Sportswear and banner makers print polyester by the roll, then cut out each piece. The cloth shrinks and skews in the heat press, so pieces no longer match their files, and hand cutting holds up the sewing room. They need a conveyor-bed laser cutting machine that draws cloth from a roll, finds each printed outline as it really lies, cuts it with a sealed edge and brings the pieces to a person who picks them off.

It runs two shifts in a linty workshop at 10 to 30 °C. The site has extraction ducts of 150 mm, chilled water in 10 mm hose and air at 2 bar.

We expect to sell 120 a year, at a works cost below €20,000. The maker is a medium-sized machine builder with machining, sheet-metal, welding, painting and assembly shops. Regional suppliers offer castings, forgings, extrusions, mouldings, heat treatment and electronics.

| Need | Target or limit |
|---|---|
| Roll width | 1.5 m |
| Printed area cut at one stop | 1.35 x 2.6 m |
| Cloth thickness | up to 10 mm, padded |
| Total cutting rate, 150 g/m² polyester, curves down to 50 mm radius | 1.0 m/s |
| Travel between cuts | 0.9 m/s |
| Cut to printed line | within 1 mm |
| Advance by 2.6 m | within 20 s |
| Load on the stopped bed | 50 kg/m² |
| Picking height | 750 to 1,000 mm |
| Length x width x height | 6.0 x 2.7 x 3.3 m |
| Mass | 2,000 kg |
| Supply | 230 V single phase, 4 kW, without chiller, air pump and fans |
| Emergency stop | EN ISO 13850 |

---

**Curves set the number of heads**

The cutting rate is the hard target. One head at 1.0 m/s round a 50 mm curve needs v²/r = 20 m/s². Two heads at 0.5 m/s each need 5 m/s². A gantry across this bed will weigh about 25 kg, so the choice is between 500 N and 125 N. I take two heads.

Two heads on one beam would be cheaper, but they would share every move along the belt, and shrunken prints aren't identical. Each head therefore gets its own gantry, and both gantries share one pair of rails. The heads face each other and can work 114 mm apart along the belt. With one gantry parked, the other travels 2,940 mm; each carriage travels 1,500 mm.

Polyester absorbs the CO2 wavelength well. A 0.3 mm kerf in 150 g/m² cloth removes 0.045 g per metre, or roughly 90 J at 2 kJ/g. A 100 W tube at 0.5 m/s delivers 200 J per metre before mirror losses. Two metal RF sources of that power would take a large part of the works cost, so I use water-cooled glass tubes and accept that they wear out.

**Driving a three-metre axis**

A 25 mm ball screw with a 22 mm root, 3.6 m long, whirls at about 470 rpm even with both ends clamped. At 25 mm lead that is 195 mm/s, so screws are out. Racks need open grease beside white cloth. I use T5 belts: one is bonded teeth up along each rail beam, and a second lies in it teeth down. At each gantry the second belt rises between two idlers, 69 mm apart, and over a 24-tooth pulley. Only that short bight can stretch, and the same belts serve both gantries.

A 400 W servo gives 1.27 N m. Through 3:1 and 120 mm per pulley turn, at 90% efficiency, that is 0.9 x 1.27 x 3 x 2π / 0.12 = 179 N. The gantry needs 125 N plus about 20 N of friction. Each side then pulls 73 N, below the 150 N set in the bight, so the teeth stay against their flanks. At 1,070 mm/s the motor turns at 1,605 rpm, about half its rated speed.

One 12 mm cross shaft drives both sides. At that speed it turns at 535 rpm. Carried only at its ends it would whirl somewhere between 400 rpm, with the ends free to tilt, and 900 rpm, with them clamped. Another bearing therefore hangs on the beam near the middle and lifts even the lower limit to about 1,400 rpm. The shaft's weakness is twist: with 73 N at the far pulley, that end lags by about 0.3 mm. Peak motor force would make it over 1 mm, so cutting acceleration stays at 5 m/s².

The beam is 80 x 60 x 5 mm extruded 6063 tube, 7 kg. The same section in steel weighs 20 kg and would use up the motor's margin. Its end plates, cheeks and arms are milled from 10 mm 6061 and dowelled, because they hold bearings and belts in line. The carriage runs on one 15 mm rail. It weighs about 1 kg and needs far less than its 149 N, but using the same servo keeps one motor, one drive and one spare.

**Getting the beam to the cloth**

Carrying the tubes on the gantries would put 1,450 mm of glass, water and 28 kV in motion. Tubes along the sides would widen the machine. They lie across it instead, in a box above the infeed, one firing right and one left. Mirrors turn each beam along a side cabinet, across the gantry and down through the head.

The longest path is 5.6 m. An 8 mm beam spreading at 3.1 mrad would reach √(8² + 17.4²) = 19 mm, too wide for the 17 mm bores. A 1.5x expander keeps it at about 10 to 12 mm. Both beams start at the rear, so the front gantry's beam also crosses the end of the rear gantry: the beam is 165 mm above the rail seat and the pulley flange reaches 146 mm, which leaves 13 mm below a 12 mm beam.

The lens sits 63.5 mm above the belt, under a turned barrel. A thumb screw locks it from 4 mm below to 25 mm above that setting, for padded cloth. The nozzle is also the lens cell, so it unscrews with the lens held inside and nobody need touch the glass.

**Seeing the print**

A camera on a carriage would scan the field in strips and keep the cutters waiting. One fixed camera takes it in a single picture. With a 12 mm lens on an APS-C sensor, 1.8 m above the belt, it sees about 3.4 x 2.3 m. That height sets the portal. For 0.6 mm per pixel I need 5,700 pixels along the belt. Since every stop is photographed afresh, feed errors don't matter, and the conveyor can use an open-loop stepper.

**A bed that breathes**

The belt is stainless flat wire, 1,650 mm wide, so smoke and the spent beam pass through. It slides on perforated 2 mm stainless sheet, left bare because the beam would burn paint. Three hoppers below form one plenum with 150 mm spigots.

Allowing 200 Pa of suction over 5 m², half the belt's 48 kg, and friction of 0.3, the drag is about 370 N, or 23 N m at the roller, and I allow 30. The geared stepper is good for an estimated 45 N m with the roller at 190° per second, which moves the belt at 200 mm/s. It drives the front roller, so the loaded run is pulled tight. Jack screws move the rear roller 50 mm, 1% of the centre distance.

**Frame and sheet at 120 a year**

A cast bed needs walls of about 10 mm where welded tube does with 3 mm, and would break the mass limit. I weld the base from sawn steel tube. Machining five metres of weldment for the rails is costly too, so the rails sit on separate 100 x 50 x 6 mm tubes, 3,620 mm long. These are straightened after welding, ground on a 24 mm seat, then shimmed on five feet.

The largest door family is ten per machine, 1,200 a year, which won't pay for metre-wide press tools. Doors and covers are laser cut and folded, with no fold longer than 2 m. Doors drop in on tabs and need no hinges.

The machine rolls on six casters. An uneven floor may leave 2,000 kg on three of them, which rules out 400 kg casters. Those drawn are rated at 700 kg, and their 100 mm plates reach across the sills. That still isn't enough, because three seldom share alike: a side caster 950 mm from the middle, with two opposite at 650 mm, takes 2,000 x 650 / 1,600 = 813 kg. Two on a diagonal can take nearly 1,000 kg each, so casters rated above that must replace these before release.

Drives and laser supplies sit in the cabinets, with each high-voltage supply near its tube. Drag chains feed the gantries, and an earthed steel duct carries cables across the base.

The lower cabinet doors shut off gantries and beams, and a key alone would let a hand in while they run. Safety switches on these eight doors and on both rear covers therefore lie in the stop loop; keys do for the electrics above. Behind the front covers a steel plate stops the beams, but a hand fits under it, so a strap with four screws holds each of these covers shut.

Assembly goes upward: base, conveyor, rail beams, bench-built gantries, cabinets, tubes and mirrors, portal, console, then cables, doors and beam alignment. The lasers fire only with the lower doors and rear covers shut, so these are shut for each trial pulse and opened to set the mirrors. For service, the stub shafts draw outward to free the stage belt.

**Check against the brief**

- Roll width: missed. The 1,650 mm belt takes the cloth, but nothing holds its roll. A separate stand, with its bearings and brake, has to be worked out within the 0.68 m of length left.
- Area: met, 1,500 x 2,940 mm per head with the other gantry parked.
- Thickness: met for room, with 25 mm of focus lift; cutting through 10 mm of padding is to be tested.
- Cutting rate, sealed edge and 1 mm accuracy: to be tested.
- Travel: met, 1.07 m/s.
- Advance: met, 2,600 / 200 = 13 s, plus a short start and stop.
- Bed load: met at rest. Each 40 mm bearer takes up to 397 N, about 19 MPa, and the 2 mm deck, spanning 490 mm between bearers, sees about 28 MPa across its holes. Belt and suction add about half as much again, still far below yield at 235 MPa for the bearers and about 210 MPa for the deck. Fully loaded and under suction, the belt would ask about 95 N m of a feed rated at 60, so the load must come off before it advances.
- Picking height: met, 880 mm.
- Size: about 5.32 x 2.38 x 2.90 m without the enclosure and roll stand; to be checked with them.
- Mass: estimated at 1,830 kg without the enclosure and roll stand, which leaves at most 170 kg for them; to be weighed.
- Supply: to be tested. Servos 1,600, laser supplies 1,300, stepper supply 480 and controls 240 make 3,620 W, which leaves only 380 W for losses with everything at its rating. The controls must therefore lock out the feed during cutting, which frees most of its 480 W.
- Site connections: met for the 150 mm ducts and 10 mm water hose; cutting with 2 bar air is to be tested.
- Workshop air: wiper-sealed rail blocks and sealed shaft bearings; life in lint and the temperature range are to be tested.
- Two shifts: not shown. The life of tubes, belts and bearings at that duty has to be worked out, and from it when to change them.
- Emergency stop: to be tested. Four buttons, one at each corner, drop two contactors in series; three would leave the left front corner without one.
- Cost: not costed. Glass tubes, the open-loop feed and folded sheet serve it.

Some weak spots still need a cure. Guarding is missed: the bed is open above, so the site must control access and eye protection. A laser-proof enclosure over the cutting field, with interlocked doors and shielded cloth slots, must take that over without blocking the camera. Fire detection is missed too: nothing detects a fire, so the machine must be attended. Detectors over the bed and in the plenum must cut the lasers and fans and sound an alarm, but someone must still be at hand to put the fire out. Their type and places, and how they switch the site's fans, have to be worked out.

The model that follows has no enclosure, fire detectors or roll stand. Next:

1. Work out and draw these three; release waits for them.
2. Replace the casters with ones rated above 1,000 kg, also before release.
3. Work out the cost and the new mass.

design.py (build123d, millimetres) builds the pieces and their assembly, and ends with product, the parts list, where each made piece names the folder of its shop programs. Part 1 of 6:

FILE: design.py
"""Conveyor-bed CO2 laser cutter with two independent gantries and a camera portal."""
import math

from build123d import *


# ---------------------------------------------------------------- Base
HALF, BAY, BAYS = 1000, 1025, 5
POST, WIDE, WALL = 50, 100, 3  # tubes 50 x 50 and 100 x 50
LENGTH, SPAN = BAYS * BAY + POST, 2 * (HALF - WIDE)
SILL_Z, SILL_H, END_DOOR_H, SIDE_DOOR_H = 135, 40, 440, 540
SILL_TOP = SILL_Z + SILL_H
HEADER_Z = SILL_TOP + SIDE_DOOR_H
HEADER_TOP = HEADER_Z + POST
BED_Z, POST_TOP, COVER_TOP = 875, 890, 900
SIDE_DOOR_W, END_DOOR_W = BAY - POST, (SPAN - POST) / 2
THIN, SHEET, STOUT, HEAVY, PLATE = 1.5, 2, 3, 4, 6  # sheet gauges
DOOR_GAP, DOOR_DEPTH, TAB, TAB_PITCH, TAB_HOLE = 2, 20, 8, 500, 10  # door pans and their tabs
BOLT_D, BOLT_DEPTH, BOLT_THROW = 6, 12, 6  # sprung bolts of the door latches
DOOR_STOP, STOP_PLAY = (700, 15), 0.5  # flat bar behind the top edge of each door
LATCH_DROP, LATCH_CUTOUT, CATCH_DROP, CATCH_CUTOUT, CATCH_INSET = 77, (88, 30), 50, (22, 48), 150
FOOT_X, FOOT_Y, CASTER_Y, CASTER_BOLTS = 830, 130, 2725, 60
INNER_CASTER_X, GUSSET, FOOT_PLATE_T = 650, 140, 15
NOSE, NOSE_CHAMFER, COVER_X = 115, 28, 830
COVER_SCREW_YS, NOSE_SCREW_XS, NOSE_SCREW_Z = (515, 1050), (913, 978), 738
INFEED_SCREW_PITCH = 130

# ---------------------------------------------------------------- Conveyor
BELT_W, BELT_T, BELT_PITCH, BELT_WIRE = 1650, 3, 10, (5, 0.8)
ROLLER_R, ROLLER_TUBE, ROLLER_WALL = 60.5, 108, 4
JOURNAL_BAR, JOURNAL_D, JOURNAL_LEAD_IN, JOURNAL_SEAT, KEYWAY_DEPTH = 40, 25, 1, 48, 5  # only the bearing's seat is turned down
SLEEVE_T = 6.35  # 1/4 inch sheet, on a bed of glue
DECK_TOP = BED_Z + SHEET
ROLLER_Z = DECK_TOP - ROLLER_R
PILLOW_H, PILLOW_BOLTS, PILLOW_FOOT = 36.5, 105, 16  # UCP205
BEARING_PLATE, LUG_T, DISC_PLAY, PLUG_WELD = 15, 10, 0.3, 12
FRONT_ROLLER_Y, FRONT_PILLOW_X = -BEARING_PLATE - PILLOW_H, HALF - WIDE / 2
REAR_ROLLER_Y, REAR_PILLOW_X, JOURNAL_ROOT, DISC_XS, DISC_T = LENGTH - 120, 872, 690, (700, 810), 10
TAKE_UP, TAKE_UP_T, LUG_Y, JACK_L = 50, 15, REAR_ROLLER_Y - 88, 80  # 1% of the rollers' centres
DECK_L, DECK_MID, DECK_HOLE, DECK_HOLE_PITCH, BEARER = 980, 2520, 25, 120, 40
DECK_W, DECK_NOTCH, DECK_NOTCH_Y = SPAN + 4, 70, -380  # it laps the top rails, and is notched round a cabinet's post
STRIP_X, STRIP_W, STRIP_T, STRIP_SINK = 853, 50, 5, 11.2  # countersunk for ISO 10642 M5
IDLE_R, AXLE_D, AXLE_END, FORK_X, FORK_T, FORK_W = 25, 20, 841, 828, 15, 50  # return and pressure rollers
HOPPER_L, HOPPER_FLOOR, HOPPER_LIP, HOPPER_FLAT, BAFFLE_Y = BAY - 1, 360, 698, 240, 1551  # one plenum under the cutting field
SEAL_GAP, DUCT_X, DUCT_Z = 3, 940, BED_Z - POST - SILL_H / 2  # baffle to belt; cable duct across the base
SPIGOT_D, SPIGOT_Y, SPIGOT_Z, SPIGOT_OUT = 150, -60, 450, 50
FEED_MOTOR, FEED_PLATE_X, FEED_BELT_X, FEED_BELT_W, NEMA34_BOLTS = (243, 590), 828, 850, 30, 69.6
FEED_PLATE_T, FEED_SLOT = 10, (12, 7.5)
GUARD = ((-110, 720), (5, 700), (5, SILL_TOP + END_DOOR_H + POST))  # under the feed belt
FEED_PINION_R, FEED_WHEEL_R, KEY = 29.9, 45.1, (28, 12, 8)  # HTD 8M, 24 and 36 teeth; DIN 6885 key

# ---------------------------------------------------------------- Cabinets and hoops
CAB_FRONT, CAB_L, CAB_IN, CAB_OUT = 1140, 3750, 880, 1180
CAB_MID, CAB_W, CAB_REAR = CAB_FRONT + CAB_L / 2, CAB_OUT - CAB_IN, CAB_FRONT + CAB_L
CAB_TUBE, CAB_WALL = 30, 2  # tubes 50 x 30 and 100 x 30
CAB_DOOR_H, CAB_RUN = 275, CAB_L - 2 * WIDE
LOWER_Z = BED_Z + POST
SHELF_Z = LOWER_Z + CAB_DOOR_H + POST
UPPER_Z = SHELF_Z + POST
CAB_TOP = UPPER_Z + CAB_DOOR_H + POST + SHEET
LOWER_PITCH, UPPER_PITCH = (CAB_RUN + POST) / 4, (CAB_RUN + POST) / 3
SHELF_W = CAB_W - CAB_TUBE - SHEET
SHELF_X, SHELF_TOP = CAB_IN + SHEET + SHELF_W / 2, SHELF_Z + SHEET
CAB_BOLT_XS, RISER, RISER_CORNER, RISER_X, RISER_Y = (935, 980), (80, 110), 15, 1100, 1760
SKIRT_KNEE, SKIRT_FOOT, WALL_SEAM = 788, 718, 3
CAP_Z, FRONT_CAP, REAR_CAP, CAP_CHAMFER, CAP_GAP = 905, 160, 120, 80, 2
HINGE_ZS, HINGE_H, HINGE_OFF, HINGE_SCREWS, TOGGLE_Z = (1060, 1495), 56, 4, (15, 34), 1302
TOGGLE_SCREWS, KEEPER_SCREWS, TOGGLE_PIVOT = (14, 26), (-34, -24), (-8, 40)
HOOP, HOOP_Y, HOOP_TOP, HOOP_FOOT, HOOP_SCREWS, HOOP_SCREW_DROP = 40, 1795, 1845, 90, 64, 17

# ---------------------------------------------------------------- Portal
PEDESTAL_W, PEDESTAL_L, PEDESTAL_TOP, SHOULDER_TOP = 160, 600, 1780, 1890
COLUMN_W, COLUMN_L, PORTAL_Z, PORTAL_H, PORTAL_CHAMFER = 100, 400, 2690, 100, 52
HATCH, HATCH_Z, LAMP_SWITCH_XS, LAMP_SWITCH_Z = (510, 100), 1702, (45, 110), 1670
PEDESTAL_FOOT, PORTAL_BOLTS, WAY_Y = 8, (100, 500), 80  # plate, bolts and cable ways under a column
ARM_X, ARM_W, ARM_L, ARM_H, ARM_CHAMFER = 470, 380, 1930, 100, 50
ARM_BOLTS = (300, 300)
LAMP, LAMP_Y, LAMP_SCREWS = (300, 620), 555, (284, 500)
HOOD, HOOD_CHAMFER, LENS_PORT = (370, 240, 112), 20, 90
CAMERA_Y, CAMERA_Z, HOOD_SCREWS = 50, 2826, ((-74, -35), (-74, 35))

# ---------------------------------------------------------------- Console
CONSOLE_X, CONSOLE_Y, CONSOLE_Z, CONSOLE_W, CONSOLE_L = 952, -140, COVER_TOP + 2, 280, 400
CONSOLE_LIP, CONSOLE_H, CONSOLE_RIDGE = 52, 172, 325
SLOPE = math.degrees(math.atan2(CONSOLE_H - CONSOLE_LIP, CONSOLE_RIDGE))
PANEL, SCREEN, PANEL_AT, METER, METER_AT, KNOB_AT, DIAL_PITCH, KEY_PITCH = (228, 170), (190, 130), 122, (76, 56), 300, 238, 112, 136
ROCKER, ROCKER_PITCH, ROCKER_Z, PORT_PITCH, PORT_Z, SIDE_MID = (22, 30), 42, 34, 60, 82, 214
STAND, STAND_X, STAND_Y, STAND_Z, STAND_ROOT_X, WEDGE = 60, 1060, -65, 380, 945, 27
STAND_BOLT_XS, STAND_BOLT_PITCH = (912, 988), 84
CONSOLE_SCREWS, STRIP_SCREWS, FLOOR_Z, PANEL_HOLE = (200, 18), 130, 4, 22.5  # IEC 60947-5-1 D22

# ---------------------------------------------------------------- Rail beams and gantries; heights from the seats of the rail beams
RAIL_BEAM_X, RAIL_BEAM_L, RAIL_WALL, SEAT_W, SEAT_CUT, SHIM = 990, 3620, 6, 24, 0.5, 0.5  # wall, ground seat and shims
RAIL_Z = BED_Z + SHIM + PLATE + POST - SEAT_CUT
RAIL_FOOT_YS, RAIL_FOOT_X, RAIL_FOOT_BOLTS = (1430, 2300, 3170, 4040, 4690), 920, 44
RAIL_PITCH, Y_RAIL_X, Y_RAIL_HOLES, X_RAIL_Y, X_RAIL_HOLES = 60, 965, 59, 22, 27  # HGR20 and EGR15
Y_BLOCK_YS, Y_BLOCK_L, Y_BLOCK_H, Y_BLOCK_BOLTS, X_BLOCK_H, X_BLOCK_BOLTS = (-85, 70), 78, 30, (32, 36), 24, 26  # HGH20CA and EGH15CA
TRACK_X, TRACK_W, TRACK_T, LOOP_T, TRACK_CLAMP_Y = 1014, 16, 2.2, 1, 1803  # two T5 belts, tooth in tooth
GANTRY_Y, HEAD_X, X_TRAVEL = 1420, -170, 1500
ALU, LEAD_IN = 10, 0.5  # plate of the gantry's parts, and the chamfer of seats and shafts
BEAM_HALF, BEAM_W, BEAM_H, BEAM_WALL, NUT_PLATE_T = 992, 80, 60, 5, 6
BEAM_Z = Y_BLOCK_H + ALU
BEAM_TOP = BEAM_Z + BEAM_H
BEAM_BOLT_XS, BEAM_BOLT_PITCH, SADDLE_IN, SADDLE_YS, CHEEK_SCREW_YS = (830, 920), 44, 790, (-118, 105), (-58, 25)
SHAFT, SHAFT_D, COUPLING_X, STUB_END, MID_ARM_X, END_ARM_X = (-135, 124), 12, 785, 1035, 65, 944
SHAFT_R, SHAFT_KEY, SHAFT_KEY_XS, KEY_FLOOR, KEY_ROOF = SHAFT_D / 2 - 0.01, (20, 4, 4), (977, 1018), 3.5, 7.8  # a slip fit; DIN 6885 keys
ARM_SCREW_ZS, TRAY_SCREW_Y, TRAY_SCREW_PITCH = (72, 88), -25, 360
DOWEL, DOWEL_TIGHT, DOWEL_FREE = (4, 10), 3.98, 4.02  # ISO 2338, half of it in each reamed hole
BEAM_DOWEL_XS, CHEEK_DOWEL_YS, ARM_DOWEL_Z = (810, 950), (-85, 5), sum(ARM_SCREW_ZS) / 2
Y_MOTOR, SERVO, SERVO_L, SERVO_BOLTS, SERVO_PILOT = (-109, 188), 60, 120, 49.5, 50  # 60 mm frame: 5.5 holes on a 70 circle
SERVO_OPENING = SERVO_PILOT + 1.5  # on its M4 screws a servo shifts 0.75 each way, which tensions its belt
SERVO_SHAFT, SERVO_KEY, SERVO_KEY_Z, SERVO_KEY_FLOOR = 14, (20, 5, 5), 17, 4  # DIN 6885
BEARING_D, BEARING_W, BEARING_SEAT = 24, 6, 23.98  # 6901 against the shoulder of an N7 seat
PINION_R, Y_WHEEL_R, X_WHEEL_R, X_PULLEY_R, BELT_3M = 13.9, 42.6, 28.3, 14.9, 2.4  # 3 mm pitch with 30, 90, 60 and 32 teeth
Y_PULLEY_R, IDLER_R = 18.7, 14.9  # T5 with 24 teeth
Y_FEED, X_FEED = 24 * 5, 32 * 3  # mm of travel for one turn of the pulley
IDLER_Z, IDLER_PITCH = SEAT_CUT + TRACK_T + LOOP_T + IDLER_R, 2 * (Y_PULLEY_R + LOOP_T + IDLER_R)
X_BELT_Y, JACK_X, X_MOTOR_X, X_IDLER_X, X_PLATE_Z, X_PLATE_W = -18, -1036, -1102, 945, 66, 70
X_PLATE_SCREW_YS, TENSION_Z, CHAIN_ARM_XS = (-28, 2), 90, (-1067, -1053)
CARRIAGE_Z, CARRIAGE_T, JAW = BEAM_TOP + X_BLOCK_H, 8, (40, 35, 22)
JAW_Y, JAW_SLOT, JAW_WALL, JAW_GROOVES, GROOVE_D, BELT_SQUEEZE = X_BELT_Y - X_PULLEY_R, (6, 17.5), 7, 13, 2, 0.2
X_BELT_W, X_BELT_Z = 15, BEAM_TOP + 4
CHAIN_Y, CHAIN_SEAT, CHAIN_ANCHOR_X, X_CHAIN = -66, CARRIAGE_Z + CARRIAGE_T, 40, 16
Y_CHAIN, Y_CHAIN_X, Y_CHAIN_R, Y_CHAIN_SCREWS = 26, 1070, 75, 40
LOOM_X, LOOM_YS, LOOM_ZS = -1028, (-76, -62), (48, 127)  # the gantry's leads pass under the X motor plate and rise behind it
X_BUFFER, Y_BUFFER, X_OVERRUN, Y_OVERRUN, Y_BUFFER_X, TOW_Y = (15, 15), (25, 20), 3, 10, 915, 85
X_STOP, Y_STOP = (30, 20, HEAVY), (50, 65, PLATE)  # legs and wall of the stops' angles
SENSOR_X, SENSOR_L, SENSOR_GAP, FLAG_Y = -797, 36, 2.5, 1620  # each home switch is passed sideways, 4 to 5 before the buffer
X_STOP_X = (X_TRAVEL + JAW[0]) / 2 + X_OVERRUN + X_BUFFER[1]
Y_STOP_Y = CAB_MID - GANTRY_Y - SADDLE_YS[0] + Y_OVERRUN + Y_BUFFER[1]
Y_TRAVEL = 2 * (CAB_MID - GANTRY_Y - SADDLE_YS[1] - Y_BUFFER[1])
HEAD_Y, LASER_Z, HEAD_BOLTS, CAP_SCREWS = 68, 165, 27, 26
HOSE_EYE, HOSE_EYE_D = (26, 48), 6.6  # the air hose slides through the carriage here, aside of the beam
LASER_X, BEAM_BORE, BEAM_PORT = 1025, 17, 24  # the beams' long legs lie inside the cabinets
FOCAL, FOCUS_DOWN, FOCUS_UP, BARREL_D, HEAD_TUBE_Z, LOCK_Z, NOZZLE_TIP, AIR_Z = 63.5, 4, 25, 24, 56, 66, -43, -9
LENS_Z = DECK_TOP + BELT_T - RAIL_Z + FOCAL
MIRROR_D, MIRROR_T, MIRROR_SEAT, MIRROR_SEAL, MIRROR_CAP_T = 25, 3, 2, 1.6, 6.5
MOUNT_H, TUBE_H = LASER_Z - X_PLATE_Z - ALU, LASER_Z - BEAM_Z  # the beam's height over a mirror's foot, and over a tube's
OPTIC_POST, OPTIC_SLEEVE_H, OPTIC_LOCK_Z, OPTIC_RISE, OPTIC_SHIFT, OPTIC_BOLTS = 12, 40, 32, 8, 5, 40  # rise and shift each way

# ---------------------------------------------------------------- Tube box and electrics
BOX_Y, BOX_D, BOX_H, BOX_Z = CAB_REAR + 15, 214, 220, RAIL_Z + BEAM_Z - SHEET
TUBE_D, TUBE_L, TUBE_MOUTH, TUBE_Y, TUBE_SADDLE_XS, STRAP_BOLTS = 80, 1450, 750, -49, (-250, 300), 96
BOX_BOLT_PITCH, BOX_BOLT_ZS, FLOW_SWITCH_X, EXPANDER_X, GROMMET_D = 26, (70, 190), -520, 800, 30
PORT_X, HOSE_Z, DRAIN_Z, REAR_STOP_Z = 852, 40, 80, 165
CONTROL_Y, CONTROL_PLATE, STUD_PITCH, SPACER_H = 1850, (220, 1000), (196, 976), 10
DIN_Y, DIN_L = -290, 400
BOARD, BOARD_AT, BOARD_HOLES, BOARD_INLET, BOARD_PLUGS = (100, 70), (0, 440), (90, 60), (-30, -25), ((28, 25), (-28, 25))
PLATE_EARTH, BASE_EARTH, CONSOLE_EARTH, SHELF_EARTH, BOX_EARTH = (85, -90), (35, -85), (0, 140), (0, -RISER_Y), (100, -80)
DRIVE_PITCH, HV_Y = 260, 4300
FILTER, CONTROLLER, STEPPER_DRIVER, SERVO_DRIVE, HV_SUPPLY = (60, 90, 45), (140, 190, 36), (97, 130, 52), (150, 150, 60), (165, 280, 95)
FILTER_AT, CONTROLLER_AT, STEPPER_DRIVER_AT = (-55, -20), (0, 250), (45, 10)

# ---------------------------------------------------------------- Features
X, Y, Z = Vector(1, 0, 0), Vector(0, 1, 0), Vector(0, 0, 1)
ORIGIN, CUT, SIDES = (0, 0, 0), Mode.SUBTRACT, (-1, 1)
PLANES = {"X": Plane.YZ, "Y": Plane.XZ, "Z": Plane.XY}
PITCH = {3: 0.5, 4: 0.7, 5: 0.8, 6: 1, 8: 1.25, 10: 1.5, 16: 2}  # ISO 261 coarse
CORE = {3: 2.5, 4: 3.3, 5: 4.2, 6: 5, 8: 6.8, 10: 8.5, 16: 14}
CLEAR = {3: 3.4, 4: 4.5, 5: 5.5, 6: 6.6, 8: 9, 10: 11, 16: 18}
NUT_HOLE, NUT_L = {3: 5, 4: 6, 5: 7, 6: 9}, {3: 8, 4: 9, 5: 11, 6: 13}  # rivet nuts: their hole, and their length as set
SEAM_GAP, SLOT_TRAVEL = 0.1, 5


def block(x0, x1, y0, y1, z0, z1, mode=Mode.ADD):
    with Locations(((x0 + x1) / 2, (y0 + y1) / 2, (z0 + z1) / 2)):
        Box(abs(x1 - x0), abs(y1 - y0), abs(z1 - z0), mode=mode)


def rect(u0, u1, v0, v1):
    return [(u0, v0), (u1, v0), (u1, v1), (u0, v1)]


def grid(us, vs):
    return [(u, v) for u in us for v in vs]


def pair(pitch, middle=0):
    return (middle - pitch / 2, middle + pitch / 2)


def row(count, pitch, middle=0):
    return [middle + (k - (count - 1) / 2) * pitch for k in range(count)]


def on(axis, level, points):
    """Points of a sketch square to an axis: (y, z) for X, (x, z) for Y, (x, y) for Z."""
    return [Vector({"X": (level, u, v), "Y": (u, level, v), "Z": (u, v, level)}[axis]) for u, v in points]


def sketch_plane(axis, level):
    return PLANES[axis].offset(-level if axis == "Y" else level)


def prism(axis, start, end, outline, corner=0, mode=Mode.ADD):
    """An outline, its corners rounded, extruded along an axis."""
    with BuildSketch(sketch_plane(axis, start)) as section:
        Polygon(*outline, align=None)
        if corner:
            fillet(section.vertices(), corner)
    extrude(section.sketch, end - start, dir=getattr(Axis, axis).direction, mode=mode)


def slots(axis, start, end, points, length, width, angle=0, mode=CUT):
    with BuildSketch(sketch_plane(axis, start)) as section:
        with Locations(*points):
            SlotOverall(length, width, rotation=angle)
    extrude(section.sketch, end - start, dir=getattr(Axis, axis).direction, mode=mode)


def turned(profile, points=(ORIGIN,), way=Z, mode=Mode.ADD):
    """A profile of (radius, length) revolved about `way` at each point."""
    with BuildSketch(Plane.XZ) as section:
        Polygon(*profile, align=None)
    solid = revolve(section.sketch, Axis.Z, mode=Mode.PRIVATE)
    with Locations(*[Plane(point, z_dir=way) for point in points]):
        add(solid, mode=mode)


def rods(d, points, way, length, mode=Mode.ADD):
    with Locations(*[Plane(point, z_dir=way) for point in points]):
        Cylinder(d / 2, length, align=(Align.CENTER, Align.CENTER, Align.MIN), mode=mode)


def holes(d, points, way, depth):
    rods(d, points, way, depth, CUT)


def blind_taps(m, points, way, depth):
    """Thread to `depth`; the core hole runs on for three pitches and ends in the drill's point."""
    core, floor = CORE[m] / 2, depth + 3 * PITCH[m]
    turned([(0, 0), (m / 2, 0), (m / 2, depth), (core, depth), (core, floor), (0, floor + 0.6 * core)], points, way, CUT)


def tube(axis, start, end, width, height, wall):
    """Hollow section, centred on an axis."""
    prism(axis, start, end, rect(*pair(width), *pair(height)), wall)
    prism(axis, start, end, rect(*pair(width - 2 * wall), *pair(height - 2 * wall)), mode=CUT)


def angle_bar(axis, start, end, width, height, wall):
    """Rolled angle, its heel on an axis."""
    prism(axis, start, end, [(0, 0), (width, 0), (width, wall), (wall, wall), (wall, height), (0, height)])


def rim(face):
    return list(zip(face, face[1:] + face[:1]))


def normal(face):
    return sum((a.cross(b) for a, b in rim(face)), Vector()).normalized()


def common_edge(first, second):
    for i, (a, b) in enumerate(rim(first)):
        way = (b - a).normalized()
        for k, ends in enumerate(rim(second)):
            low, high = sorted((p - a).dot(way) for p in ends)
            if all((p - a).cross(way).length < 1e-6 for p in ends) and min(high, (b - a).length) - max(low, 0) > 1:
                return i, k
    return None


def set_back(face, by):
    """The face with each edge moved inward by its own distance."""
    inward = [normal(face).cross(b - a).normalized() for a, b in rim(face)]
    corners = []
    for k, point in enumerate(face):
        p, q, c = inward[k - 1], inward[k], inward[k - 1].dot(inward[k])
        corners.append(point + (p * (by[k - 1] - c * by[k]) + q * (by[k] - c * by[k - 1])) / (1 - c * c))
    return corners


def folded(t, inside, base, *flanges):
    """Sheet metal: a base face and its flanges, drawn to their sharp corners; the metal lies toward `inside` of the base.
    A flange is bent, at a radius of t, from the first face that it borders. Its other borders are corner seams."""
    faces, bends = [base if normal(base).dot(inside) < 0 else base[::-1]], []
    trims = [[0] * len(face) for face in (base, *flanges)]
    for child, face in enumerate(flanges, 1):
        parent, *others = [j for j, other in enumerate(faces) if common_edge(other, face)]
        i, k = common_edge(faces[parent], face)
        (a, b), (c, d) = rim(faces[parent])[i], rim(face)[k]
        faces.append(face if (b - a).dot(d - c) < 0 else face[::-1])
        for j in (parent, *others):
            i, k = common_edge(faces[j], faces[child])
            (a, b), n, m = rim(faces[j])[i], normal(faces[j]), normal(faces[child])
            angle, convex = n.get_angle(m), n.cross(m).dot(b - a) > 0
            reach = t * math.tan(math.radians(angle / 2))
            trims[j][i] = trims[child][k] = reach * convex + (reach if j == parent else SEAM_GAP)
            if j == parent:
                bends.append((j, i, child, k, angle, convex))
    flats = [set_back(face, by) for face, by in zip(faces, trims)]
    walls = [Solid.extrude(Face(Wire.make_polygon(flat)), normal(flat) * -t) for flat in flats]
    for j, i, child, k, angle, convex in bends:
        (a, b), (c, d), n = rim(flats[j])[i], rim(flats[child])[k], normal(flats[j])
        way = (b - a).normalized()
        p, q = a + way * max(0, (d - a).dot(way)), b + way * min(0, (c - b).dot(way))
        axis = Axis(p - n * 2 * t, way) if convex else Axis(p + n * t, -way)
        walls.append(Solid.revolve(Face(Wire.make_polygon([p, q, q - n * t, p - n * t])), angle, axis))
    add(walls)


def walls(axis, start, end, line):
    """The faces that a line of a sketch sweeps along an axis."""
    near, far = on(axis, start, line), on(axis, end, line)
    return [[near[k], near[k + 1], far[k + 1], far[k]] for k in range(len(line) - 1)]


def tray(axis, start, end, outline):
    """A floor, and a wall on each of its edges."""
    return [on(axis, start, outline), *walls(axis, start, end, outline + outline[:1])]


def belt_loop(axis, start, end, wheels, thickness):
    """An endless belt round wheels (u, v, radius), listed anticlockwise."""
    for grow, mode in ((thickness, Mode.ADD), (0, CUT)):
        spans = []
        for (u0, v0, r0), (u1, v1, r1) in rim(wheels):
            lean = math.atan2(v1 - v0, u1 - u0) - math.acos((r0 - r1) / math.hypot(u1 - u0, v1 - v0))
            out = Vector(math.cos(lean), math.sin(lean))
            spans.append((Vector(u0, v0) + out * (r0 + grow), Vector(u1, v1) + out * (r1 + grow)))
        with BuildSketch(sketch_plane(axis, start)) as section:
            with BuildLine():
                for (a, b), (c, _) in rim(spans):
                    Line(a, b)
                    TangentArc(b, c, tangent=b - a)
            make_face()
        extrude(section.sketch, end - start, dir=getattr(Axis, axis).direction, mode=mode)


# ---------------------------------------------------------------- Parts list
S235, S355, DC01, STAINLESS = "mild steel S235", "structural steel S355", "steel DC01", "stainless steel 304"
AL6061, AL6063, C45, NBR = "aluminium 6061-T6", "aluminium 6063-T6", "steel C45", "rubber NBR"
WHITE, GREY, BLACK, ANODISED = "#f0f0ec paint", "#4b4f55 paint", "#1e1e20 paint", "#222224 anodised"
PIECES, PLACES, BOXES = {}, {}, {}


def title(maker):
    return maker.__name__.removeprefix("make_").replace("_", " ").capitalize()


def listed(**entry):
    def enter(maker):
        PIECES[title(maker)] = entry if "bought" in entry else {"folder": maker.__name__.removeprefix("make_"), **entry}
        return maker
    return enter


def made(material, finish, **more):
    return listed(material=material, finish=finish, **more)


def bought(name, material, finish, grams, **more):
    return listed(bought=name, material=material, finish=finish, grams=grams, **more)


def threads(d, points, way, length, male=False, pitch=None):
    return [{"male": male, "d": d, "pitch": pitch or PITCH[d], "from": Vector(p), "to": Vector(p) + way * length} for p in points]


def square(pitch, middle=(0, 0)):
    across, along = pitch if isinstance(pitch, tuple) else (pitch, pitch)
    return grid(pair(across, middle[0]), pair(along, middle[1]))


def centred(size, middle=(0, 0)):
    return rect(*pair(size[0], middle[0]), *pair(size[1], middle[1]))


def hexagon(flats):
    return [(flats / math.sqrt(3) * math.cos(k * math.pi / 3), flats / math.sqrt(3) * math.sin(k * math.pi / 3)) for k in range(6)]


# ---------------------------------------------------------------- Standard parts
CAP_HEAD = {3: (5.5, 2.5), 4: (7, 3), 5: (8.5, 4), 6: (10, 5), 8: (13, 6)}  # ISO 4762: head, key
BUTTON_HEAD = {3: (5.7, 2), 4: (7.6, 2.5), 5: (9.5, 3), 6: (10.5, 4)}  # ISO 7380: head, key
HEX_HEAD = {6: (10, 4), 8: (13, 5.3), 10: (16, 6.4)}  # ISO 4017: flats, height
WASHER, WASHER_T = {4: (4.3, 9), 6: (6.4, 12), 8: (8.4, 16), 10: (10.5, 20)}, {4: 0.8, 6: 1.6, 8: 1.6, 10: 2}  # ISO 7089


def standard_screw(designation):
    standard, size = designation.split(" M")
    m, length = map(int, size.split("x"))
    shank = [(m / 2, 0.5 - length), (m / 2 - 0.5, -length), (0, -length)]
    with BuildPart() as screw:
        if standard == "ISO4762":
            head, key = CAP_HEAD[m]
            turned([(0, m), (0.45 * head, m), (head / 2, 0.9 * m), (head / 2, 0), (m / 2, 0), *shank])
            prism("Z", 0.45 * m, m, hexagon(key), mode=CUT)
        elif standard == "ISO7380":
            head, key = BUTTON_HEAD[m]
            turned([(0, 0.55 * m), (0.24 * head, 0.55 * m), (0.45 * head, 0.22 * m), (head / 2, 0), (m / 2, 0), *shank])
            prism("Z", 0.2 * m, m, hexagon(key), mode=CUT)
        elif standard == "ISO10642":
            turned([(0, 0), (1.12 * m, 0), (m / 2, -0.62 * m), *shank])
            prism("Z", -0.44 * m, 0, hexagon(BUTTON_HEAD[m][1]), mode=CUT)
        elif standard == "ISO4026":
            turned([(0, 0), (m / 2, 0), *shank])
            prism("Z", -m / 2, 0, hexagon(m / 2), mode=CUT)
        else:
            turned([(0, 0), (m / 2, 0), *shank])
            prism("Z", 0, HEX_HEAD[m][1], hexagon(HEX_HEAD[m][0]))
    return screw.part


def nut(d, flats, height):
    with BuildPart() as piece:
        prism("Z", 0, height, hexagon(flats))
        holes(d, [ORIGIN], Z, height)
    return piece.part


def ring(bore, outside, start, end, way=Z):
    with BuildPart() as piece:
        turned(rect(bore / 2, outside / 2, start, end), way=way)
    return piece.part


def washer(m):
    return ring(*WASHER[m], 0, WASHER_T[m])


def rivet_nut(m):
    """Its knurl, its flush rim and the bulge behind the sheet are left off."""
    end, thread = -NUT_L[m], m + 1 - NUT_L[m]
    with BuildPart() as sleeve:
        turned([(CLEAR[m] / 2, 0), (NUT_HOLE[m] / 2, 0), (NUT_HOLE[m] / 2, end), (m / 2, end), (m / 2, thread), (CLEAR[m] / 2, thread)])
    return sleeve.part


def parallel_key(length, width, height):
    with BuildPart() as key:
        slots("Z", 0, height, [(0, 0)], length, width, mode=Mode.ADD)
    return key.part


def o_ring(bore, cord):
    with BuildPart() as piece:
        Torus((bore + cord) / 2, cord / 2)
    return piece.part


def plain_tube(axis, start, end, width, height, wall):
    with BuildPart() as piece:
        tube(axis, start, end, width, height, wall)
    return piece.part


def flat_plate(axis, thickness, outline, *patterns, corner=0):
    """A plate with patterns of through holes, each (diameter, points)."""
    with BuildPart() as piece:
        prism(axis, 0, thickness, outline, corner)
        for d, points in patterns:
            holes(d, on(axis, 0, points), getattr(Axis, axis).direction, thickness)
    return piece.part


def slotted_plate(thickness, outline, m, bolts, *patterns, corner=0):
    """A level plate that can be set along X on its bolts."""
    with BuildPart() as piece:
        add(flat_plate("Z", thickness, outline, *patterns, corner=corner))
        slots("Z", 0, thickness, bolts, CLEAR[m] + SLOT_TRAVEL, CLEAR[m])
    return piece.part


def mitred(size, length, start, end):
    """Square tube along Z; each end rises toward +X and +Y by its two angles."""
    with BuildPart() as piece:
        tube("Z", -size, length + size, size, size, CAB_WALL)
        for level, angles, keep in ((0, start, Keep.TOP), (length, end, Keep.BOTTOM)):
            split(bisect_by=Plane((0, 0, level), z_dir=(*(-math.tan(math.radians(a)) for a in angles), 1)), keep=keep)
    return piece.part


def mirrored(part, plane=Plane.YZ):
    with BuildPart() as piece:
        add(part)
        mirror(about=plane, mode=Mode.REPLACE)
    return piece.part


def endless_belt(axis, width, wheels, thickness):
    with BuildPart() as belt:
        belt_loop(axis, 0, width, wheels, thickness)
    return belt.part


def snap_body(size, depth, panel):
    """The body of a snap-in unit under a panel's face, with a barb on two sides."""
    prism("Z", -depth, 0, centred((size[0] - 0.3, size[1] - 0.3)))
    for side in SIDES:
        prism("X", -4, 4, [(side * (size[1] / 2 - 1), -panel), (side * (size[1] / 2 + 0.5), -panel), (side * (size[1] / 2 - 1), -panel - 6)])


# ---------------------------------------------------------------- Base frame
SIDE_DOOR_YS, END_DOOR_XS = row(BAYS, BAY), pair(END_DOOR_W + POST)
INFEED_L = LENGTH - CAB_REAR
INFEED_Y = CAB_REAR + SHEET + INFEED_L / 2
SIDE_SCREW_YS = (*COVER_SCREW_YS, *pair(INFEED_SCREW_PITCH, INFEED_Y))
RAIL_FOOT_HOLES = [(RAIL_FOOT_X, y) for foot in RAIL_FOOT_YS for y in pair(RAIL_FOOT_BOLTS, foot)]
CAB_HOLES = grid(CAB_BOLT_XS, pair(CAB_L - POST, CAB_MID))
PAN, PAN_Y = (2 * (HALF - POST) - 10, 2 * (BAY - POST)), BAY + POST
TAB_DEPTH, STRIKE_D, STRIKE_DEPTH = DOOR_DEPTH + 1, BOLT_D + 1, BOLT_DEPTH + 0.5


def tabs(doors):
    return [at for door in doors for at in pair(TAB_PITCH, door)]


@made(S235, WHITE)
def make_sill():
    with BuildPart() as sill:
        tube("Y", *pair(LENGTH - 2 * POST), WIDE, SILL_H, WALL)
        holes(TAB_HOLE, on("Z", SILL_H / 2, grid([WIDE / 2 - TAB_DEPTH], tabs(SIDE_DOOR_YS))), -Z, WALL)
        holes(CLEAR[16], [Z * (-SILL_H / 2)], Z, SILL_H)
        holes(NUT_HOLE[6], on("Z", -SILL_H / 2, square(CASTER_BOLTS, (0, CASTER_Y - LENGTH / 2))), Z, WALL)
    return sill.part


@made(S235, WHITE)
def make_end_sill():
    with BuildPart() as sill:
        tube("X", *pair(SPAN), WIDE, SILL_H, WALL)
        holes(TAB_HOLE, on("Z", SILL_H / 2, grid(tabs(END_DOOR_XS), [TAB_DEPTH - WIDE / 2])), -Z, WALL)
    return sill.part


@made(S235, WHITE)
def make_cross_sill():
    return plain_tube("X", *pair(SPAN), WIDE, SILL_H, WALL)


@made(S235, WHITE)
def make_caster_sill():
    with BuildPart() as sill:
        add(make_cross_sill())
        holes(NUT_HOLE[6], on("Z", -SILL_H / 2, [p for x in pair(2 * INNER_CASTER_X) for p in square(CASTER_BOLTS, (x, 0))]), Z, WALL)
    return sill.part


@made(S235, WHITE)
def make_corner_post():
    return plain_tube("Z", 0, POST_TOP - SILL_Z, WIDE, POST, WALL)


@made(S235, WHITE)
def make_console_corner_post():
    x, z = HALF - WIDE / 2, STAND_Z - SILL_Z
    with BuildPart() as post:
        add(make_corner_post())
        holes(NUT_HOLE[6], on("Y", -POST / 2, grid([at - x for at in STAND_BOLT_XS], pair(STAND_BOLT_PITCH, z))), Y, WALL)
        holes(GROMMET_D, [(STAND_ROOT_X - x, -POST / 2, z)], Y, POST)  # way for the console's harness
    return post.part


@made(S235, WHITE)
def make_side_post():
    return plain_tube("Z", 0, SIDE_DOOR_H, POST, POST, WALL)


@made(S235, WHITE)
def make_end_mullion():
    return plain_tube("Z", 0, END_DOOR_H, POST, POST, WALL)


@made(S235, WHITE)
def make_rail_spacer():
    return plain_tube("Z", 0, BED_Z - POST - HEADER_TOP, POST, POST, WALL)


@made(S235, WHITE)
def make_end_rail():
    with BuildPart() as rail:
        tube("X", *pair(SPAN), POST, POST, WALL)
        holes(STRIKE_D, on("Z", -POST / 2, grid(END_DOOR_XS, [STRIKE_DEPTH - POST / 2])), Z, WALL)
    return rail.part


@made(S235, WHITE)
def make_right_header():
    with BuildPart() as header:
        tube("Y", POST, LENGTH - POST, POST, POST, WALL)
        holes(STRIKE_D, on("Z", -POST / 2, grid([POST / 2 - STRIKE_DEPTH], row(BAYS, BAY, LENGTH / 2))), Z, WALL)
        holes(NUT_HOLE[5], on("X", POST / 2, grid(SIDE_SCREW_YS, [0])), -X, WALL)
    return header.part


@made(S235, WHITE)
def make_left_header():
    return mirrored(make_right_header())


@made(S235, WHITE)
def make_right_top_rail():
    with BuildPart() as rail:
        tube("Y", POST, LENGTH - POST, WIDE, POST, WALL)
        holes(NUT_HOLE[5], on("X", WIDE / 2, grid(SIDE_SCREW_YS, [0])), -X, WALL)
        holes(NUT_HOLE[6], [(x - HALF + WIDE / 2, y, POST / 2) for x, y in RAIL_FOOT_HOLES + CAB_HOLES], -Z, WALL)
    return rail.part


@made(S235, WHITE)
def make_left_top_rail():
    return mirrored(make_right_top_rail())


@made(S235, WHITE)
def make_deck_bearer():
    with BuildPart() as bearer:
        tube("X", *pair(SPAN), BEARER, BEARER, WALL)
        holes(NUT_HOLE[5], on("Z", BEARER / 2, grid(pair(2 * STRIP_X), [0])), -Z, WALL)
    return bearer.part


@made(S235, WHITE, threads=threads(16, [ORIGIN], Z, FOOT_PLATE_T))
def make_foot_plate():
    return flat_plate("Z", FOOT_PLATE_T, centred((50, 50)), (16, [(0, 0)]), corner=4)


@made(S235, WHITE, threads=threads(16, [ORIGIN], Z, FOOT_PLATE_T))
def make_foot_gusset():
    x, y = SPAN / 2 - FOOT_X, WIDE - FOOT_Y
    return flat_plate("Z", FOOT_PLATE_T, [(x, y), (x, y + GUSSET), (x - 20, y + GUSSET), (x - GUSSET, y + 20), (x - GUSSET, y)], (16, [(0, 0)]))


@made(DC01, BLACK)
def make_scrap_pan():
    """Catches the offcuts that drop from the belt behind the front doors."""
    return flat_plate("Z", THIN, centred(PAN), (24, grid(pair(2 * FOOT_X), [FOOT_Y - PAN_Y])), corner=10)


@bought("levelling foot M16 x 130, pad 90", "steel", "steel", 690, threads=threads(16, [(0, 0, 55)], Z, 130, male=True))
def make_levelling_foot():
    """It winds 30 down to level the machine, and 40 up to let it roll."""
    with BuildPart() as foot:
        turned([(0, 0), (43, 0), (45, 3), (45, 10), (43, 11), (46, 12), (46, 18), (38, 24), (14, 30), (8, 30), (8, 184), (7, 185), (0, 185)])
        prism("Z", 28, 55, hexagon(30))
    return foot.part


@listed(bought="ISO4032 M16")
def make_foot_nut():
    return nut(16, 24, 14.8)


CASTER, CASTER_AXLE = "heavy-duty swivel caster 100 mm, 700 kg", Vector(0, 36, -80)  # three may have to carry the whole machine


@bought(CASTER, "steel", "zinc steel", 1240)
def make_caster_fork():  # it hangs clear of the floor; swivel and wheel are drawn fixed
    with BuildPart() as fork:
        prism("Z", -PLATE, 0, centred((WIDE, WIDE)), 8)
        holes(CLEAR[6], on("Z", 0, square(CASTER_BOLTS)), -Z, PLATE)
        rods(72, [(0, 0, -PLATE)], -Z, 12)
        prism("X", -23, 23, [(-24, -16), (30, -16), (48, -76), (44, -90), (28, -90)])
        block(-17, 17, -30, 50, -90, -24, CUT)
        rods(16, [CASTER_AXLE - X * 24], X, 48)
    return fork.part


@bought(CASTER, "steel", BLACK, 1880)
def make_caster_wheel():
    with BuildPart() as wheel:
        turned([(8, -16), (46, -16), (50, -12), (50, 12), (46, 16), (8, 16)], way=X)
    return wheel.part


SKIRT = [(0, SKIRT_FOOT - BED_Z), (CAB_OUT - HALF, SKIRT_KNEE - BED_Z), (CAB_OUT - HALF, 0)]
SKIRT_L = CAB_L / 2 - PLATE
SWITCH_AT, INLET_AT, AIR_INLET_AT, CHAIN_FLOOR_TOP = (75, -35), (130, -35), (102, -85), 762  # mains and air come in at the skirts' rear ends


@made(DC01, WHITE)
def make_skirt():  # in two lengths that fit the brake
    with BuildPart() as skirt:
        slope, wall, lip = walls("Y", *pair(SKIRT_L), [(0.75, SKIRT[0][1]), *SKIRT[1:], (CAB_OUT - HALF - CAB_TUBE, 0)])
        folded(SHEET, Z, slope, wall, lip)
    return skirt.part


@made(S235, WHITE)
def make_skirt_front():
    return flat_plate("Y", PLATE, [*SKIRT, (0, 0)])


@made(S235, WHITE)
def make_skirt_back():
    return flat_plate("Y", PLATE, [*SKIRT, (0, 0)], (PANEL_HOLE, [SWITCH_AT, INLET_AT, AIR_INLET_AT]), (4, [BASE_EARTH]))


@made(S235, WHITE)
def make_chain_floor():
    return flat_plate("Z", HEAVY, rect(0, 95, *pair(CAB_RUN - 200)), (4, [(Y_CHAIN_X - HALF + x, 0) for x in pair(Y_CHAIN_SCREWS)]))


# ---------------------------------------------------------------- Doors: X along the opening, Y inward, Z up from the sill
def catches(width):
    return pair(width - 2 * CATCH_INSET)


def door_pan(width, height, bolts):
    folded(THIN, Y, *tray("Y", 0, DOOR_DEPTH, rect(*pair(width - 2 * DOOR_GAP), 0, height - DOOR_GAP)),
           *[on("Y", DOOR_DEPTH, rect(*pair(TAB, x), -TAB, 0)) for x in pair(TAB_PITCH)])
    holes(BOLT_D + 0.5, on("Z", height - DOOR_GAP, grid(bolts, [BOLT_DEPTH])), -Z, THIN)


def base_door(width, height):
    with BuildPart() as door:
        door_pan(width, height, [0])
        slots("Y", 0, THIN, [(0, height - LATCH_DROP)], *LATCH_CUTOUT)
    return door.part


def cabinet_door(width):
    with BuildPart() as door:
        door_pan(width, CAB_DOOR_H, catches(width))
        for x in catches(width):
            prism("Y", 0, THIN, centred(CATCH_CUTOUT, (x, CAB_DOOR_H - CATCH_DROP)), mode=CUT)
    return door.part


@made(DC01, GREY)
def make_end_door():
    return base_door(END_DOOR_W, END_DOOR_H)


@made(DC01, GREY)
def make_side_door():
    return base_door(SIDE_DOOR_W, SIDE_DOOR_H)


@made(DC01, GREY)
def make_exhaust_door():
    with BuildPart() as door:
        add(make_side_door())
        holes(SPIGOT_D + 24, [(LENGTH / 2 - CAB_MID - SPIGOT_Y, 0, SPIGOT_Z - SILL_TOP)], Y, THIN)
    return door.part


@made(DC01, GREY)
def make_lower_door():
    return cabinet_door(LOWER_PITCH - POST)


@made(DC01, GREY)
def make_upper_door():
    return cabinet_door(UPPER_PITCH - POST)


@made(S235, WHITE)
def make_door_stop():  # with the door against it, the bolts stand under the middle of their holes
    return flat_plate("Y", HEAVY, rect(*pair(DOOR_STOP[0]), -DOOR_STOP[1], 0))


LATCH, CATCH = "snap-in paddle latch 100 x 42 with lock and sprung bolt", "snap-in slide catch 28 x 56 with lock and sprung bolt"


def bolt_way():
    holes(BOLT_D, [(0, -BOLT_THROW - 2, -BOLT_DEPTH)], Y, 40)


@bought(LATCH, "ABS", "#dcdddc plastic", 60)
def make_door_latch():
    with BuildPart() as latch:
        slots("Z", 0, 3, [(0, 0)], 100, 42, mode=Mode.ADD)
        chamfer(latch.edges().group_by(Axis.Z)[-1], 2)
        slots("Z", -18, 0, [(0, 0)], LATCH_CUTOUT[0] - 0.3, LATCH_CUTOUT[1] - 0.3, mode=Mode.ADD)
        snap_body((20, LATCH_CUTOUT[1]), 18, THIN)
        slots("Z", -5, 3, [(0, 0)], 80, 24)
        block(-26, 16, -9, 9, -5, 2)  # paddle
        rods(19, [(27, 0, -5)], Z, 9)  # lock barrel
        block(26, 28, -5, 5, 0, 4, CUT)
        bolt_way()
    return latch.part


@bought(CATCH, "PA6", "black plastic", 14)
def make_door_catch():
    """Live gear and moving gantries lie behind these doors, so they open only with the key."""
    with BuildPart() as catch:
        prism("Z", 0, 2.5, centred((28, 56)), 3)
        snap_body(CATCH_CUTOUT, 18, THIN)
        block(-8, 8, -21, 2, -6, 2.5, CUT)
        prism("X", -8, 8, [(2, 2.5), (2, 7), (8, 7), (20, 2.5)])  # thumb slide
        rods(11, [(0, 13, 0)], Z, 7.5)  # lock barrel
        block(-0.6, 0.6, 10, 16, 3, 7.5, CUT)
        bolt_way()
    return catch.part


def sprung_bolt(drop):  # paddle or slide draws it back 8, and the door tilts out; drawn shot and fixed
    with BuildPart() as bolt:
        rods(BOLT_D, [(0, 0, -BOLT_DEPTH)], Y, drop + BOLT_THROW)
        split(bisect_by=Plane((0, drop + BOLT_THROW, 2.5 - BOLT_DEPTH), z_dir=(0, 5, -6)), keep=Keep.BOTTOM)  # the ramp on which it shuts
    return bolt.part


@bought(LATCH, "steel", "zinc steel", 18)
def make_latch_bolt():
    return sprung_bolt(LATCH_DROP)


@bought(CATCH, "steel", "zinc steel", 12)
def make_catch_bolt():
    return sprung_bolt(CATCH_DROP)


# ---------------------------------------------------------------- Table covers: X from the base's side, Z from the covers' top
COVER_IN, COVER_DROP = COVER_X - HALF, HEADER_Z + STOUT - COVER_TOP
FRONT_STOP = (90, (HEADER_TOP + BED_Z - POST) / 2)  # the left front stop button reaches in between header and top rail
COVER_SCREW_ZS = (HEADER_Z + POST / 2 - COVER_TOP, BED_Z - POST / 2 - COVER_TOP)


@made(DC01, WHITE)
def make_right_table_cover():
    end = CAB_FRONT - CAP_GAP
    line = [(end, 0), (NOSE_CHAMFER - NOSE, 0), (-NOSE, -NOSE_CHAMFER), (-NOSE, COVER_DROP)]
    with BuildPart() as cover:
        folded(THIN, -Z, *walls("X", COVER_IN, THIN, line), on("X", THIN, [*line, (end, COVER_DROP)]),
               on("X", COVER_IN, rect(NOSE_CHAMFER - NOSE + 2, end, DECK_TOP + STRIP_T - COVER_TOP, 0)))  # this lip stands on the edge strip
        holes(CLEAR[5], on("X", 0, grid(COVER_SCREW_YS, COVER_SCREW_ZS)), X, THIN)
        holes(CLEAR[5], [(x - HALF, -NOSE, NOSE_SCREW_Z - COVER_TOP) for x in NOSE_SCREW_XS], Y, THIN)
    return cover.part


@made(DC01, WHITE)
def make_left_table_cover():
    with BuildPart() as cover:
        add(mirrored(make_right_table_cover()))
        holes(PANEL_HOLE, [(-THIN, FRONT_STOP[0], FRONT_STOP[1] - COVER_TOP)], X, THIN)
    return cover.part


@made(DC01, WHITE)
def make_nose_bracket():
    with BuildPart() as bracket:
        folded(STOUT, Z, *walls("X", *pair(88), [(0, 0), (THIN - NOSE, 0), (THIN - NOSE, 34)]))
        holes(NUT_HOLE[5], on("Y", THIN - NOSE, grid(pair(NOSE_SCREW_XS[1] - NOSE_SCREW_XS[0]), [NOSE_SCREW_Z - HEADER_Z])), Y, STOUT)
    return bracket.part


@made(DC01, WHITE)
def make_right_infeed_cover():
    with BuildPart() as cover:
        folded(STOUT, -Z, *walls("Y", *pair(INFEED_L), [(COVER_IN + STOUT, 0), (STOUT, 0), (STOUT, COVER_DROP)]))
        holes(CLEAR[5], on("X", 0, grid(pair(INFEED_SCREW_PITCH), COVER_SCREW_ZS)), X, STOUT)
        block(COVER_IN, AXLE_END + 1 - HALF, *pair(AXLE_D + 2, REAR_ROLLER_Y - INFEED_Y), -STOUT, 0, CUT)  # keeps the pressure axle from sliding
    return cover.part


@made(DC01, WHITE)
def make_left_infeed_cover():
    return mirrored(make_right_infeed_cover())


# ---------------------------------------------------------------- Conveyor and extraction
BEARER_YS = row(2 * BAYS + 1, DECK_L / 2)
HOPPER_YS, RETURN_YS = row(3, BAY, CAB_MID), row(4, BAY, CAB_MID)
HOPPER_DEPTH = HOPPER_LIP - HOPPER_FLOOR
HOPPER_OUTLINE = [(side * y, z) for side in SIDES for y, z in [(HOPPER_FLAT / 2 + 6, -8), (BAY / 2, HOPPER_DEPTH - 12),
                                                              (BAY / 2, BED_Z - POST - HOPPER_FLOOR)][::side]]
RETURN_Z = ROLLER_Z - ROLLER_R - BELT_T - IDLE_R
PRESSURE_Z = DECK_TOP + BELT_T + IDLE_R
PRESSURE_LIFT, PRESSURE_DROP = 45, 5  # its slots reach so far above and below where it lies on the bare belt

@made(DC01, WHITE)
def make_hopper():  # neighbours meet in a caulked ridge under a return roller
    with BuildPart() as hopper:
        front, floor, back = walls("X", *pair(2 * (HALF - POST - SHEET)),
                                   [(-HOPPER_L / 2, HOPPER_DEPTH), (-HOPPER_FLAT / 2, 0), (HOPPER_FLAT / 2, 0), (HOPPER_L / 2, HOPPER_DEPTH)])
        folded(SHEET, Z, floor, front, back)
    return hopper.part


@made(DC01, WHITE)
def make_spigot_end():
    return flat_plate("X", SHEET, HOPPER_OUTLINE, (SPIGOT_D - 2 * THIN, [(SPIGOT_Y, SPIGOT_Z - HOPPER_FLOOR)]))


@made(DC01, WHITE)
def make_cleanout_end():
    with BuildPart() as end:
        add(make_spigot_end())
        holes(NUT_HOLE[4], on("X", 0, grid(pair(SPIGOT_D + 40, SPIGOT_Y), [SPIGOT_Z - HOPPER_FLOOR])), X, SHEET)
    return end.part


@made(DC01, WHITE)
def make_cleanout_lid():
    return flat_plate("X", SHEET, centred((SPIGOT_D + 60, SPIGOT_D + 20)), (CLEAR[4], grid(pair(SPIGOT_D + 40), [0])), corner=10)


@made(S235, WHITE)
def make_exhaust_spigot():  # for 150 mm hose, clamped outside the door
    return ring(SPIGOT_D - 2 * THIN, SPIGOT_D, 0, POST + SPIGOT_OUT, X)


@made(STAINLESS, "stainless steel")
def make_deck_panel():  # the spent beam and the belt land on it, so it has no paint
    """It shuts the plenum from rail to rail, so that the fans draw through the cloth."""
    with BuildPart() as panel:
        add(flat_plate("Z", SHEET, centred((DECK_W, DECK_L - 8)),
                       (DECK_HOLE, grid(row(13, DECK_HOLE_PITCH), row(8, DECK_HOLE_PITCH))), (CLEAR[6], grid(pair(2 * STRIP_X), [0]))))
        for side in SIDES:
            block(side * (STRIP_X + STRIP_W / 2), side * DECK_W / 2, *pair(DECK_NOTCH, DECK_NOTCH_Y), 0, SHEET, CUT)
    return panel.part


@made(STAINLESS, "stainless steel")
def make_air_baffle():  # keeps the suction from running along between the belt's two runs
    with BuildPart() as baffle:
        folded(SHEET, Y, *walls("X", *pair(SPAN - 2 * SEAL_GAP), [(0, ROLLER_Z - ROLLER_R + SEAL_GAP - BED_Z), (0, 0), (25, 0)]))
    return baffle.part


@made(S235, WHITE)
def make_edge_strip():
    with BuildPart() as strip:
        prism("Z", 0, STRIP_T, centred((STRIP_W, BAYS * DECK_L + BEARER)))
        with Locations(*on("Z", STRIP_T, grid([0], BEARER_YS))):
            CounterSinkHole(CLEAR[5] / 2, STRIP_SINK / 2, STRIP_T, 90)
    return strip.part


@bought("stainless flat-wire conveyor belt with edge chains, 1650 wide", STAINLESS, "#5c5b57 paint", 48000, flexible=True)
def make_mesh_belt():
    run, r, edge = REAR_ROLLER_Y - FRONT_ROLLER_Y, ROLLER_R + BELT_T - BELT_WIRE[1] / 2, BELT_W / 2 - 12
    straight, wrap = round(run / BELT_PITCH), round(math.pi * r / BELT_PITCH)
    half = [Pos(y, r) for y in row(straight, run / straight)] + [Pos(run / 2, 0) * Rot(0, 0, a) * Pos(0, r) for a in row(wrap, 180 / wrap, -90)]
    with BuildPart() as bar:
        Box(*BELT_WIRE, 2 * edge)
    with BuildPart() as chains:
        for side in SIDES:
            belt_loop("X", side * edge, side * BELT_W / 2, [(-run / 2, 0, ROLLER_R), (run / 2, 0, ROLLER_R)], BELT_T)
    return Compound([*chains.solids(), *[Plane.YZ.location * Rot(0, 0, turn) * at * bar.solid() for turn in (0, 180) for at in half]])


@made(S235, "steel")
def make_roller_tube():
    with BuildPart() as shell:
        add(ring(ROLLER_TUBE - 2 * ROLLER_WALL, ROLLER_TUBE, *pair(BELT_W), X))
        for way in (Y, Z, -Y, -Z):  # the inner discs are plug welded
            holes(PLUG_WELD, [X * side * (DISC_XS[0] + DISC_T / 2) for side in SIDES], way, ROLLER_TUBE)
    return shell.part


@made(NBR, "#9c2b38 plastic")
def make_roller_sleeve():
    """Sheet wrapped round the tube, with a butt seam."""
    return ring(2 * (ROLLER_R - SLEEVE_T), 2 * ROLLER_R, *pair(BELT_W), X)


@made(S235, "steel")
def make_roller_disc():  # with a vent
    with BuildPart() as disc:
        add(ring(JOURNAL_BAR + DISC_PLAY, ROLLER_TUBE - 2 * ROLLER_WALL - DISC_PLAY, 0, DISC_T, X))
        holes(10, [(0, 0, 35)], X, DISC_T)
    return disc.part


def journal_profile(pillow_x):
    r, end = JOURNAL_D / 2, pillow_x + JOURNAL_SEAT / 2 - JOURNAL_ROOT
    return [(r - JOURNAL_LEAD_IN, end), (r, end - JOURNAL_LEAD_IN), (r, end - JOURNAL_SEAT + 1), (r + 1, end - JOURNAL_SEAT), (JOURNAL_BAR / 2, end - JOURNAL_SEAT)]


def journal(pillow_x):
    with BuildPart() as shaft:
        profile = journal_profile(pillow_x)
        turned([(0, 0), (0, profile[0][1]), *profile, (JOURNAL_BAR / 2, 0)], way=X)
    return shaft.part


KEY_X = FEED_BELT_X + FEED_BELT_W / 2


@made(S355, "steel")
def make_front_journal():
    with BuildPart() as shaft:
        add(journal(FRONT_PILLOW_X))
        slots("Z", JOURNAL_BAR / 2 - KEYWAY_DEPTH, JOURNAL_BAR, [(KEY_X - JOURNAL_ROOT, 0)], *KEY[:2])
    return shaft.part


@made(S355, "steel")
def make_rear_journal():
    return journal(REAR_PILLOW_X)


@bought("parallel key DIN 6885 A 12 x 8 x 28", C45, "steel", 19)
def make_roller_key():
    return parallel_key(*KEY)


PILLOW, INSERT_SCREW = "pillow block ball bearing UCP205", Vector(-16, 0, JOURNAL_D / 2)


@bought(PILLOW, "cast iron", "#2c4a3c paint", 640)
def make_pillow_block():  # shaft along X, foot toward -Z
    with BuildPart() as housing:
        prism("Z", -PILLOW_H, PILLOW_FOOT - PILLOW_H, centred((38, 140)), 6)
        prism("X", -12, 12, [(-40, -25), (40, -25), (32, 5), (-32, 5)])
        rods(69, [(-12, 0, 0)], X, 24)
        turned([(0, -19), (17.5, -19), (17.5, -7.05), (20.03, -7.05), (20.03, 7.05), (17.5, 7.05), (17.5, 19), (0, 19)], way=X, mode=CUT)
        slots("Z", -PILLOW_H, 0, grid([0], pair(PILLOW_BOLTS)), 19, 13, 90)
    return housing.part


@bought(PILLOW, "bearing steel 100Cr6", "steel", 160, threads=threads(6, [INSERT_SCREW], Z, 4.5))
def make_pillow_insert():
    with BuildPart() as insert:
        turned([(JOURNAL_D / 2, -20), (17, -20), (17, -7), (20, -7), (20, 7), (17, 7), (17, 14), (JOURNAL_D / 2, 14)], way=X)
        holes(6, [(INSERT_SCREW.X, 0, 0)], Z, 20)
    return insert.part


@listed(bought="ISO7089 M10")
def make_pillow_washer():
    return washer(10)


@made(S235, WHITE)
def make_bearing_plate():
    return flat_plate("Y", BEARING_PLATE, centred((60, 138)), (10, grid([0], pair(PILLOW_BOLTS))), corner=4)


@made(S235, WHITE)
def make_take_up_plate():  # its tongue runs on beside the corner post
    front, post, end, outer = LUG_Y - REAR_ROLLER_Y - 15, LENGTH - POST - REAR_ROLLER_Y, LENGTH - REAR_ROLLER_Y, HALF - 15 - REAR_PILLOW_X
    with BuildPart() as plate:
        prism("Z", 0, TAKE_UP_T, [(-25, front), (outer, front), (outer, post), (24, post), (24, end), (-25, end)], 4)
        slots("Z", 0, TAKE_UP_T, grid([0], pair(PILLOW_BOLTS, TAKE_UP / 2)), TAKE_UP + CLEAR[10], CLEAR[10], 90)
    return plate.part


@made(S235, "zinc steel")
def make_nut_bar():  # slides under the take-up plate
    return flat_plate("Z", LUG_T, centred((30, PILLOW_BOLTS + 30)), (10, grid([0], pair(PILLOW_BOLTS))), corner=4)


@made(S235, WHITE)
def make_take_up_lug():
    return flat_plate("Y", LUG_T, rect(-16, 16, 0, 28), (8, [(0, 12)]))


FEED_SLOTS = square(NEMA34_BOLTS)


@made(S235, WHITE)
def make_feed_motor_plate():  # about the motor's axis; it also walls the belt in
    y, z, top = POST - FEED_MOTOR[0], SILL_TOP - FEED_MOTOR[1], 205
    front = [(u - FEED_MOTOR[0], v - FEED_MOTOR[1]) for u, v in GUARD]
    with BuildPart() as plate:
        prism("X", 0, FEED_PLATE_T, [(y, z), (y + 45, z), (y + 45, -190), (70, -70), (70, top), (front[0][0], top), *front, (y, front[-1][1])])
        slots("X", 0, FEED_PLATE_T, [(0, 0)], 78, 74)  # NEMA 34 pilot 73
        slots("X", 0, FEED_PLATE_T, FEED_SLOTS, *FEED_SLOT)
    return plate.part


@made(DC01, WHITE)
def make_feed_guard():
    with BuildPart() as guard:
        folded(SHEET, Z, *walls("X", FEED_PLATE_X + FEED_PLATE_T, SPAN / 2 - 0.5, [*GUARD, (30, GUARD[-1][1])]))
    return guard.part


@listed(bought="ISO7089 M6")
def make_feed_motor_washer():
    return washer(6)


GEARMOTOR = "stepper motor NEMA 34, 8.5 N m, 48 V 6 A, with planetary gearbox 10:1"


@bought(GEARMOTOR, "steel", BLACK, 6200, threads=threads(6, on("X", 0, FEED_SLOTS), -X, 14))
def make_feed_motor():
    with BuildPart() as motor:
        prism("X", -18, 0, centred((86, 86)), 6)
        rods(82, [(-18, 0, 0)], -X, 70)
        prism("X", -220, -88, centred((86, 86)), 10)
        rods(73, [ORIGIN], X, 3)
        block(-210, -180, -15, 15, 43, 58)  # terminal box
        holes(6, on("X", 0, FEED_SLOTS), -X, 14)
        turned([(0, 3), (10.03, 3), (10.03, -19.95), (15, -19.95), (15, -30.05), (0, -30.05)], way=X, mode=CUT)
    return motor.part


@bought(GEARMOTOR, "steel", "steel", 300)
def make_feed_motor_shaft():
    with BuildPart() as shaft:
        turned([(0, -30), (14, -30), (14, -20), (10, -20), (10, 57), (9, 58), (0, 58)], way=X)
        block(24, 54, -3, 3, 6, 12.5)  # key 6 x 6
    return shaft.part
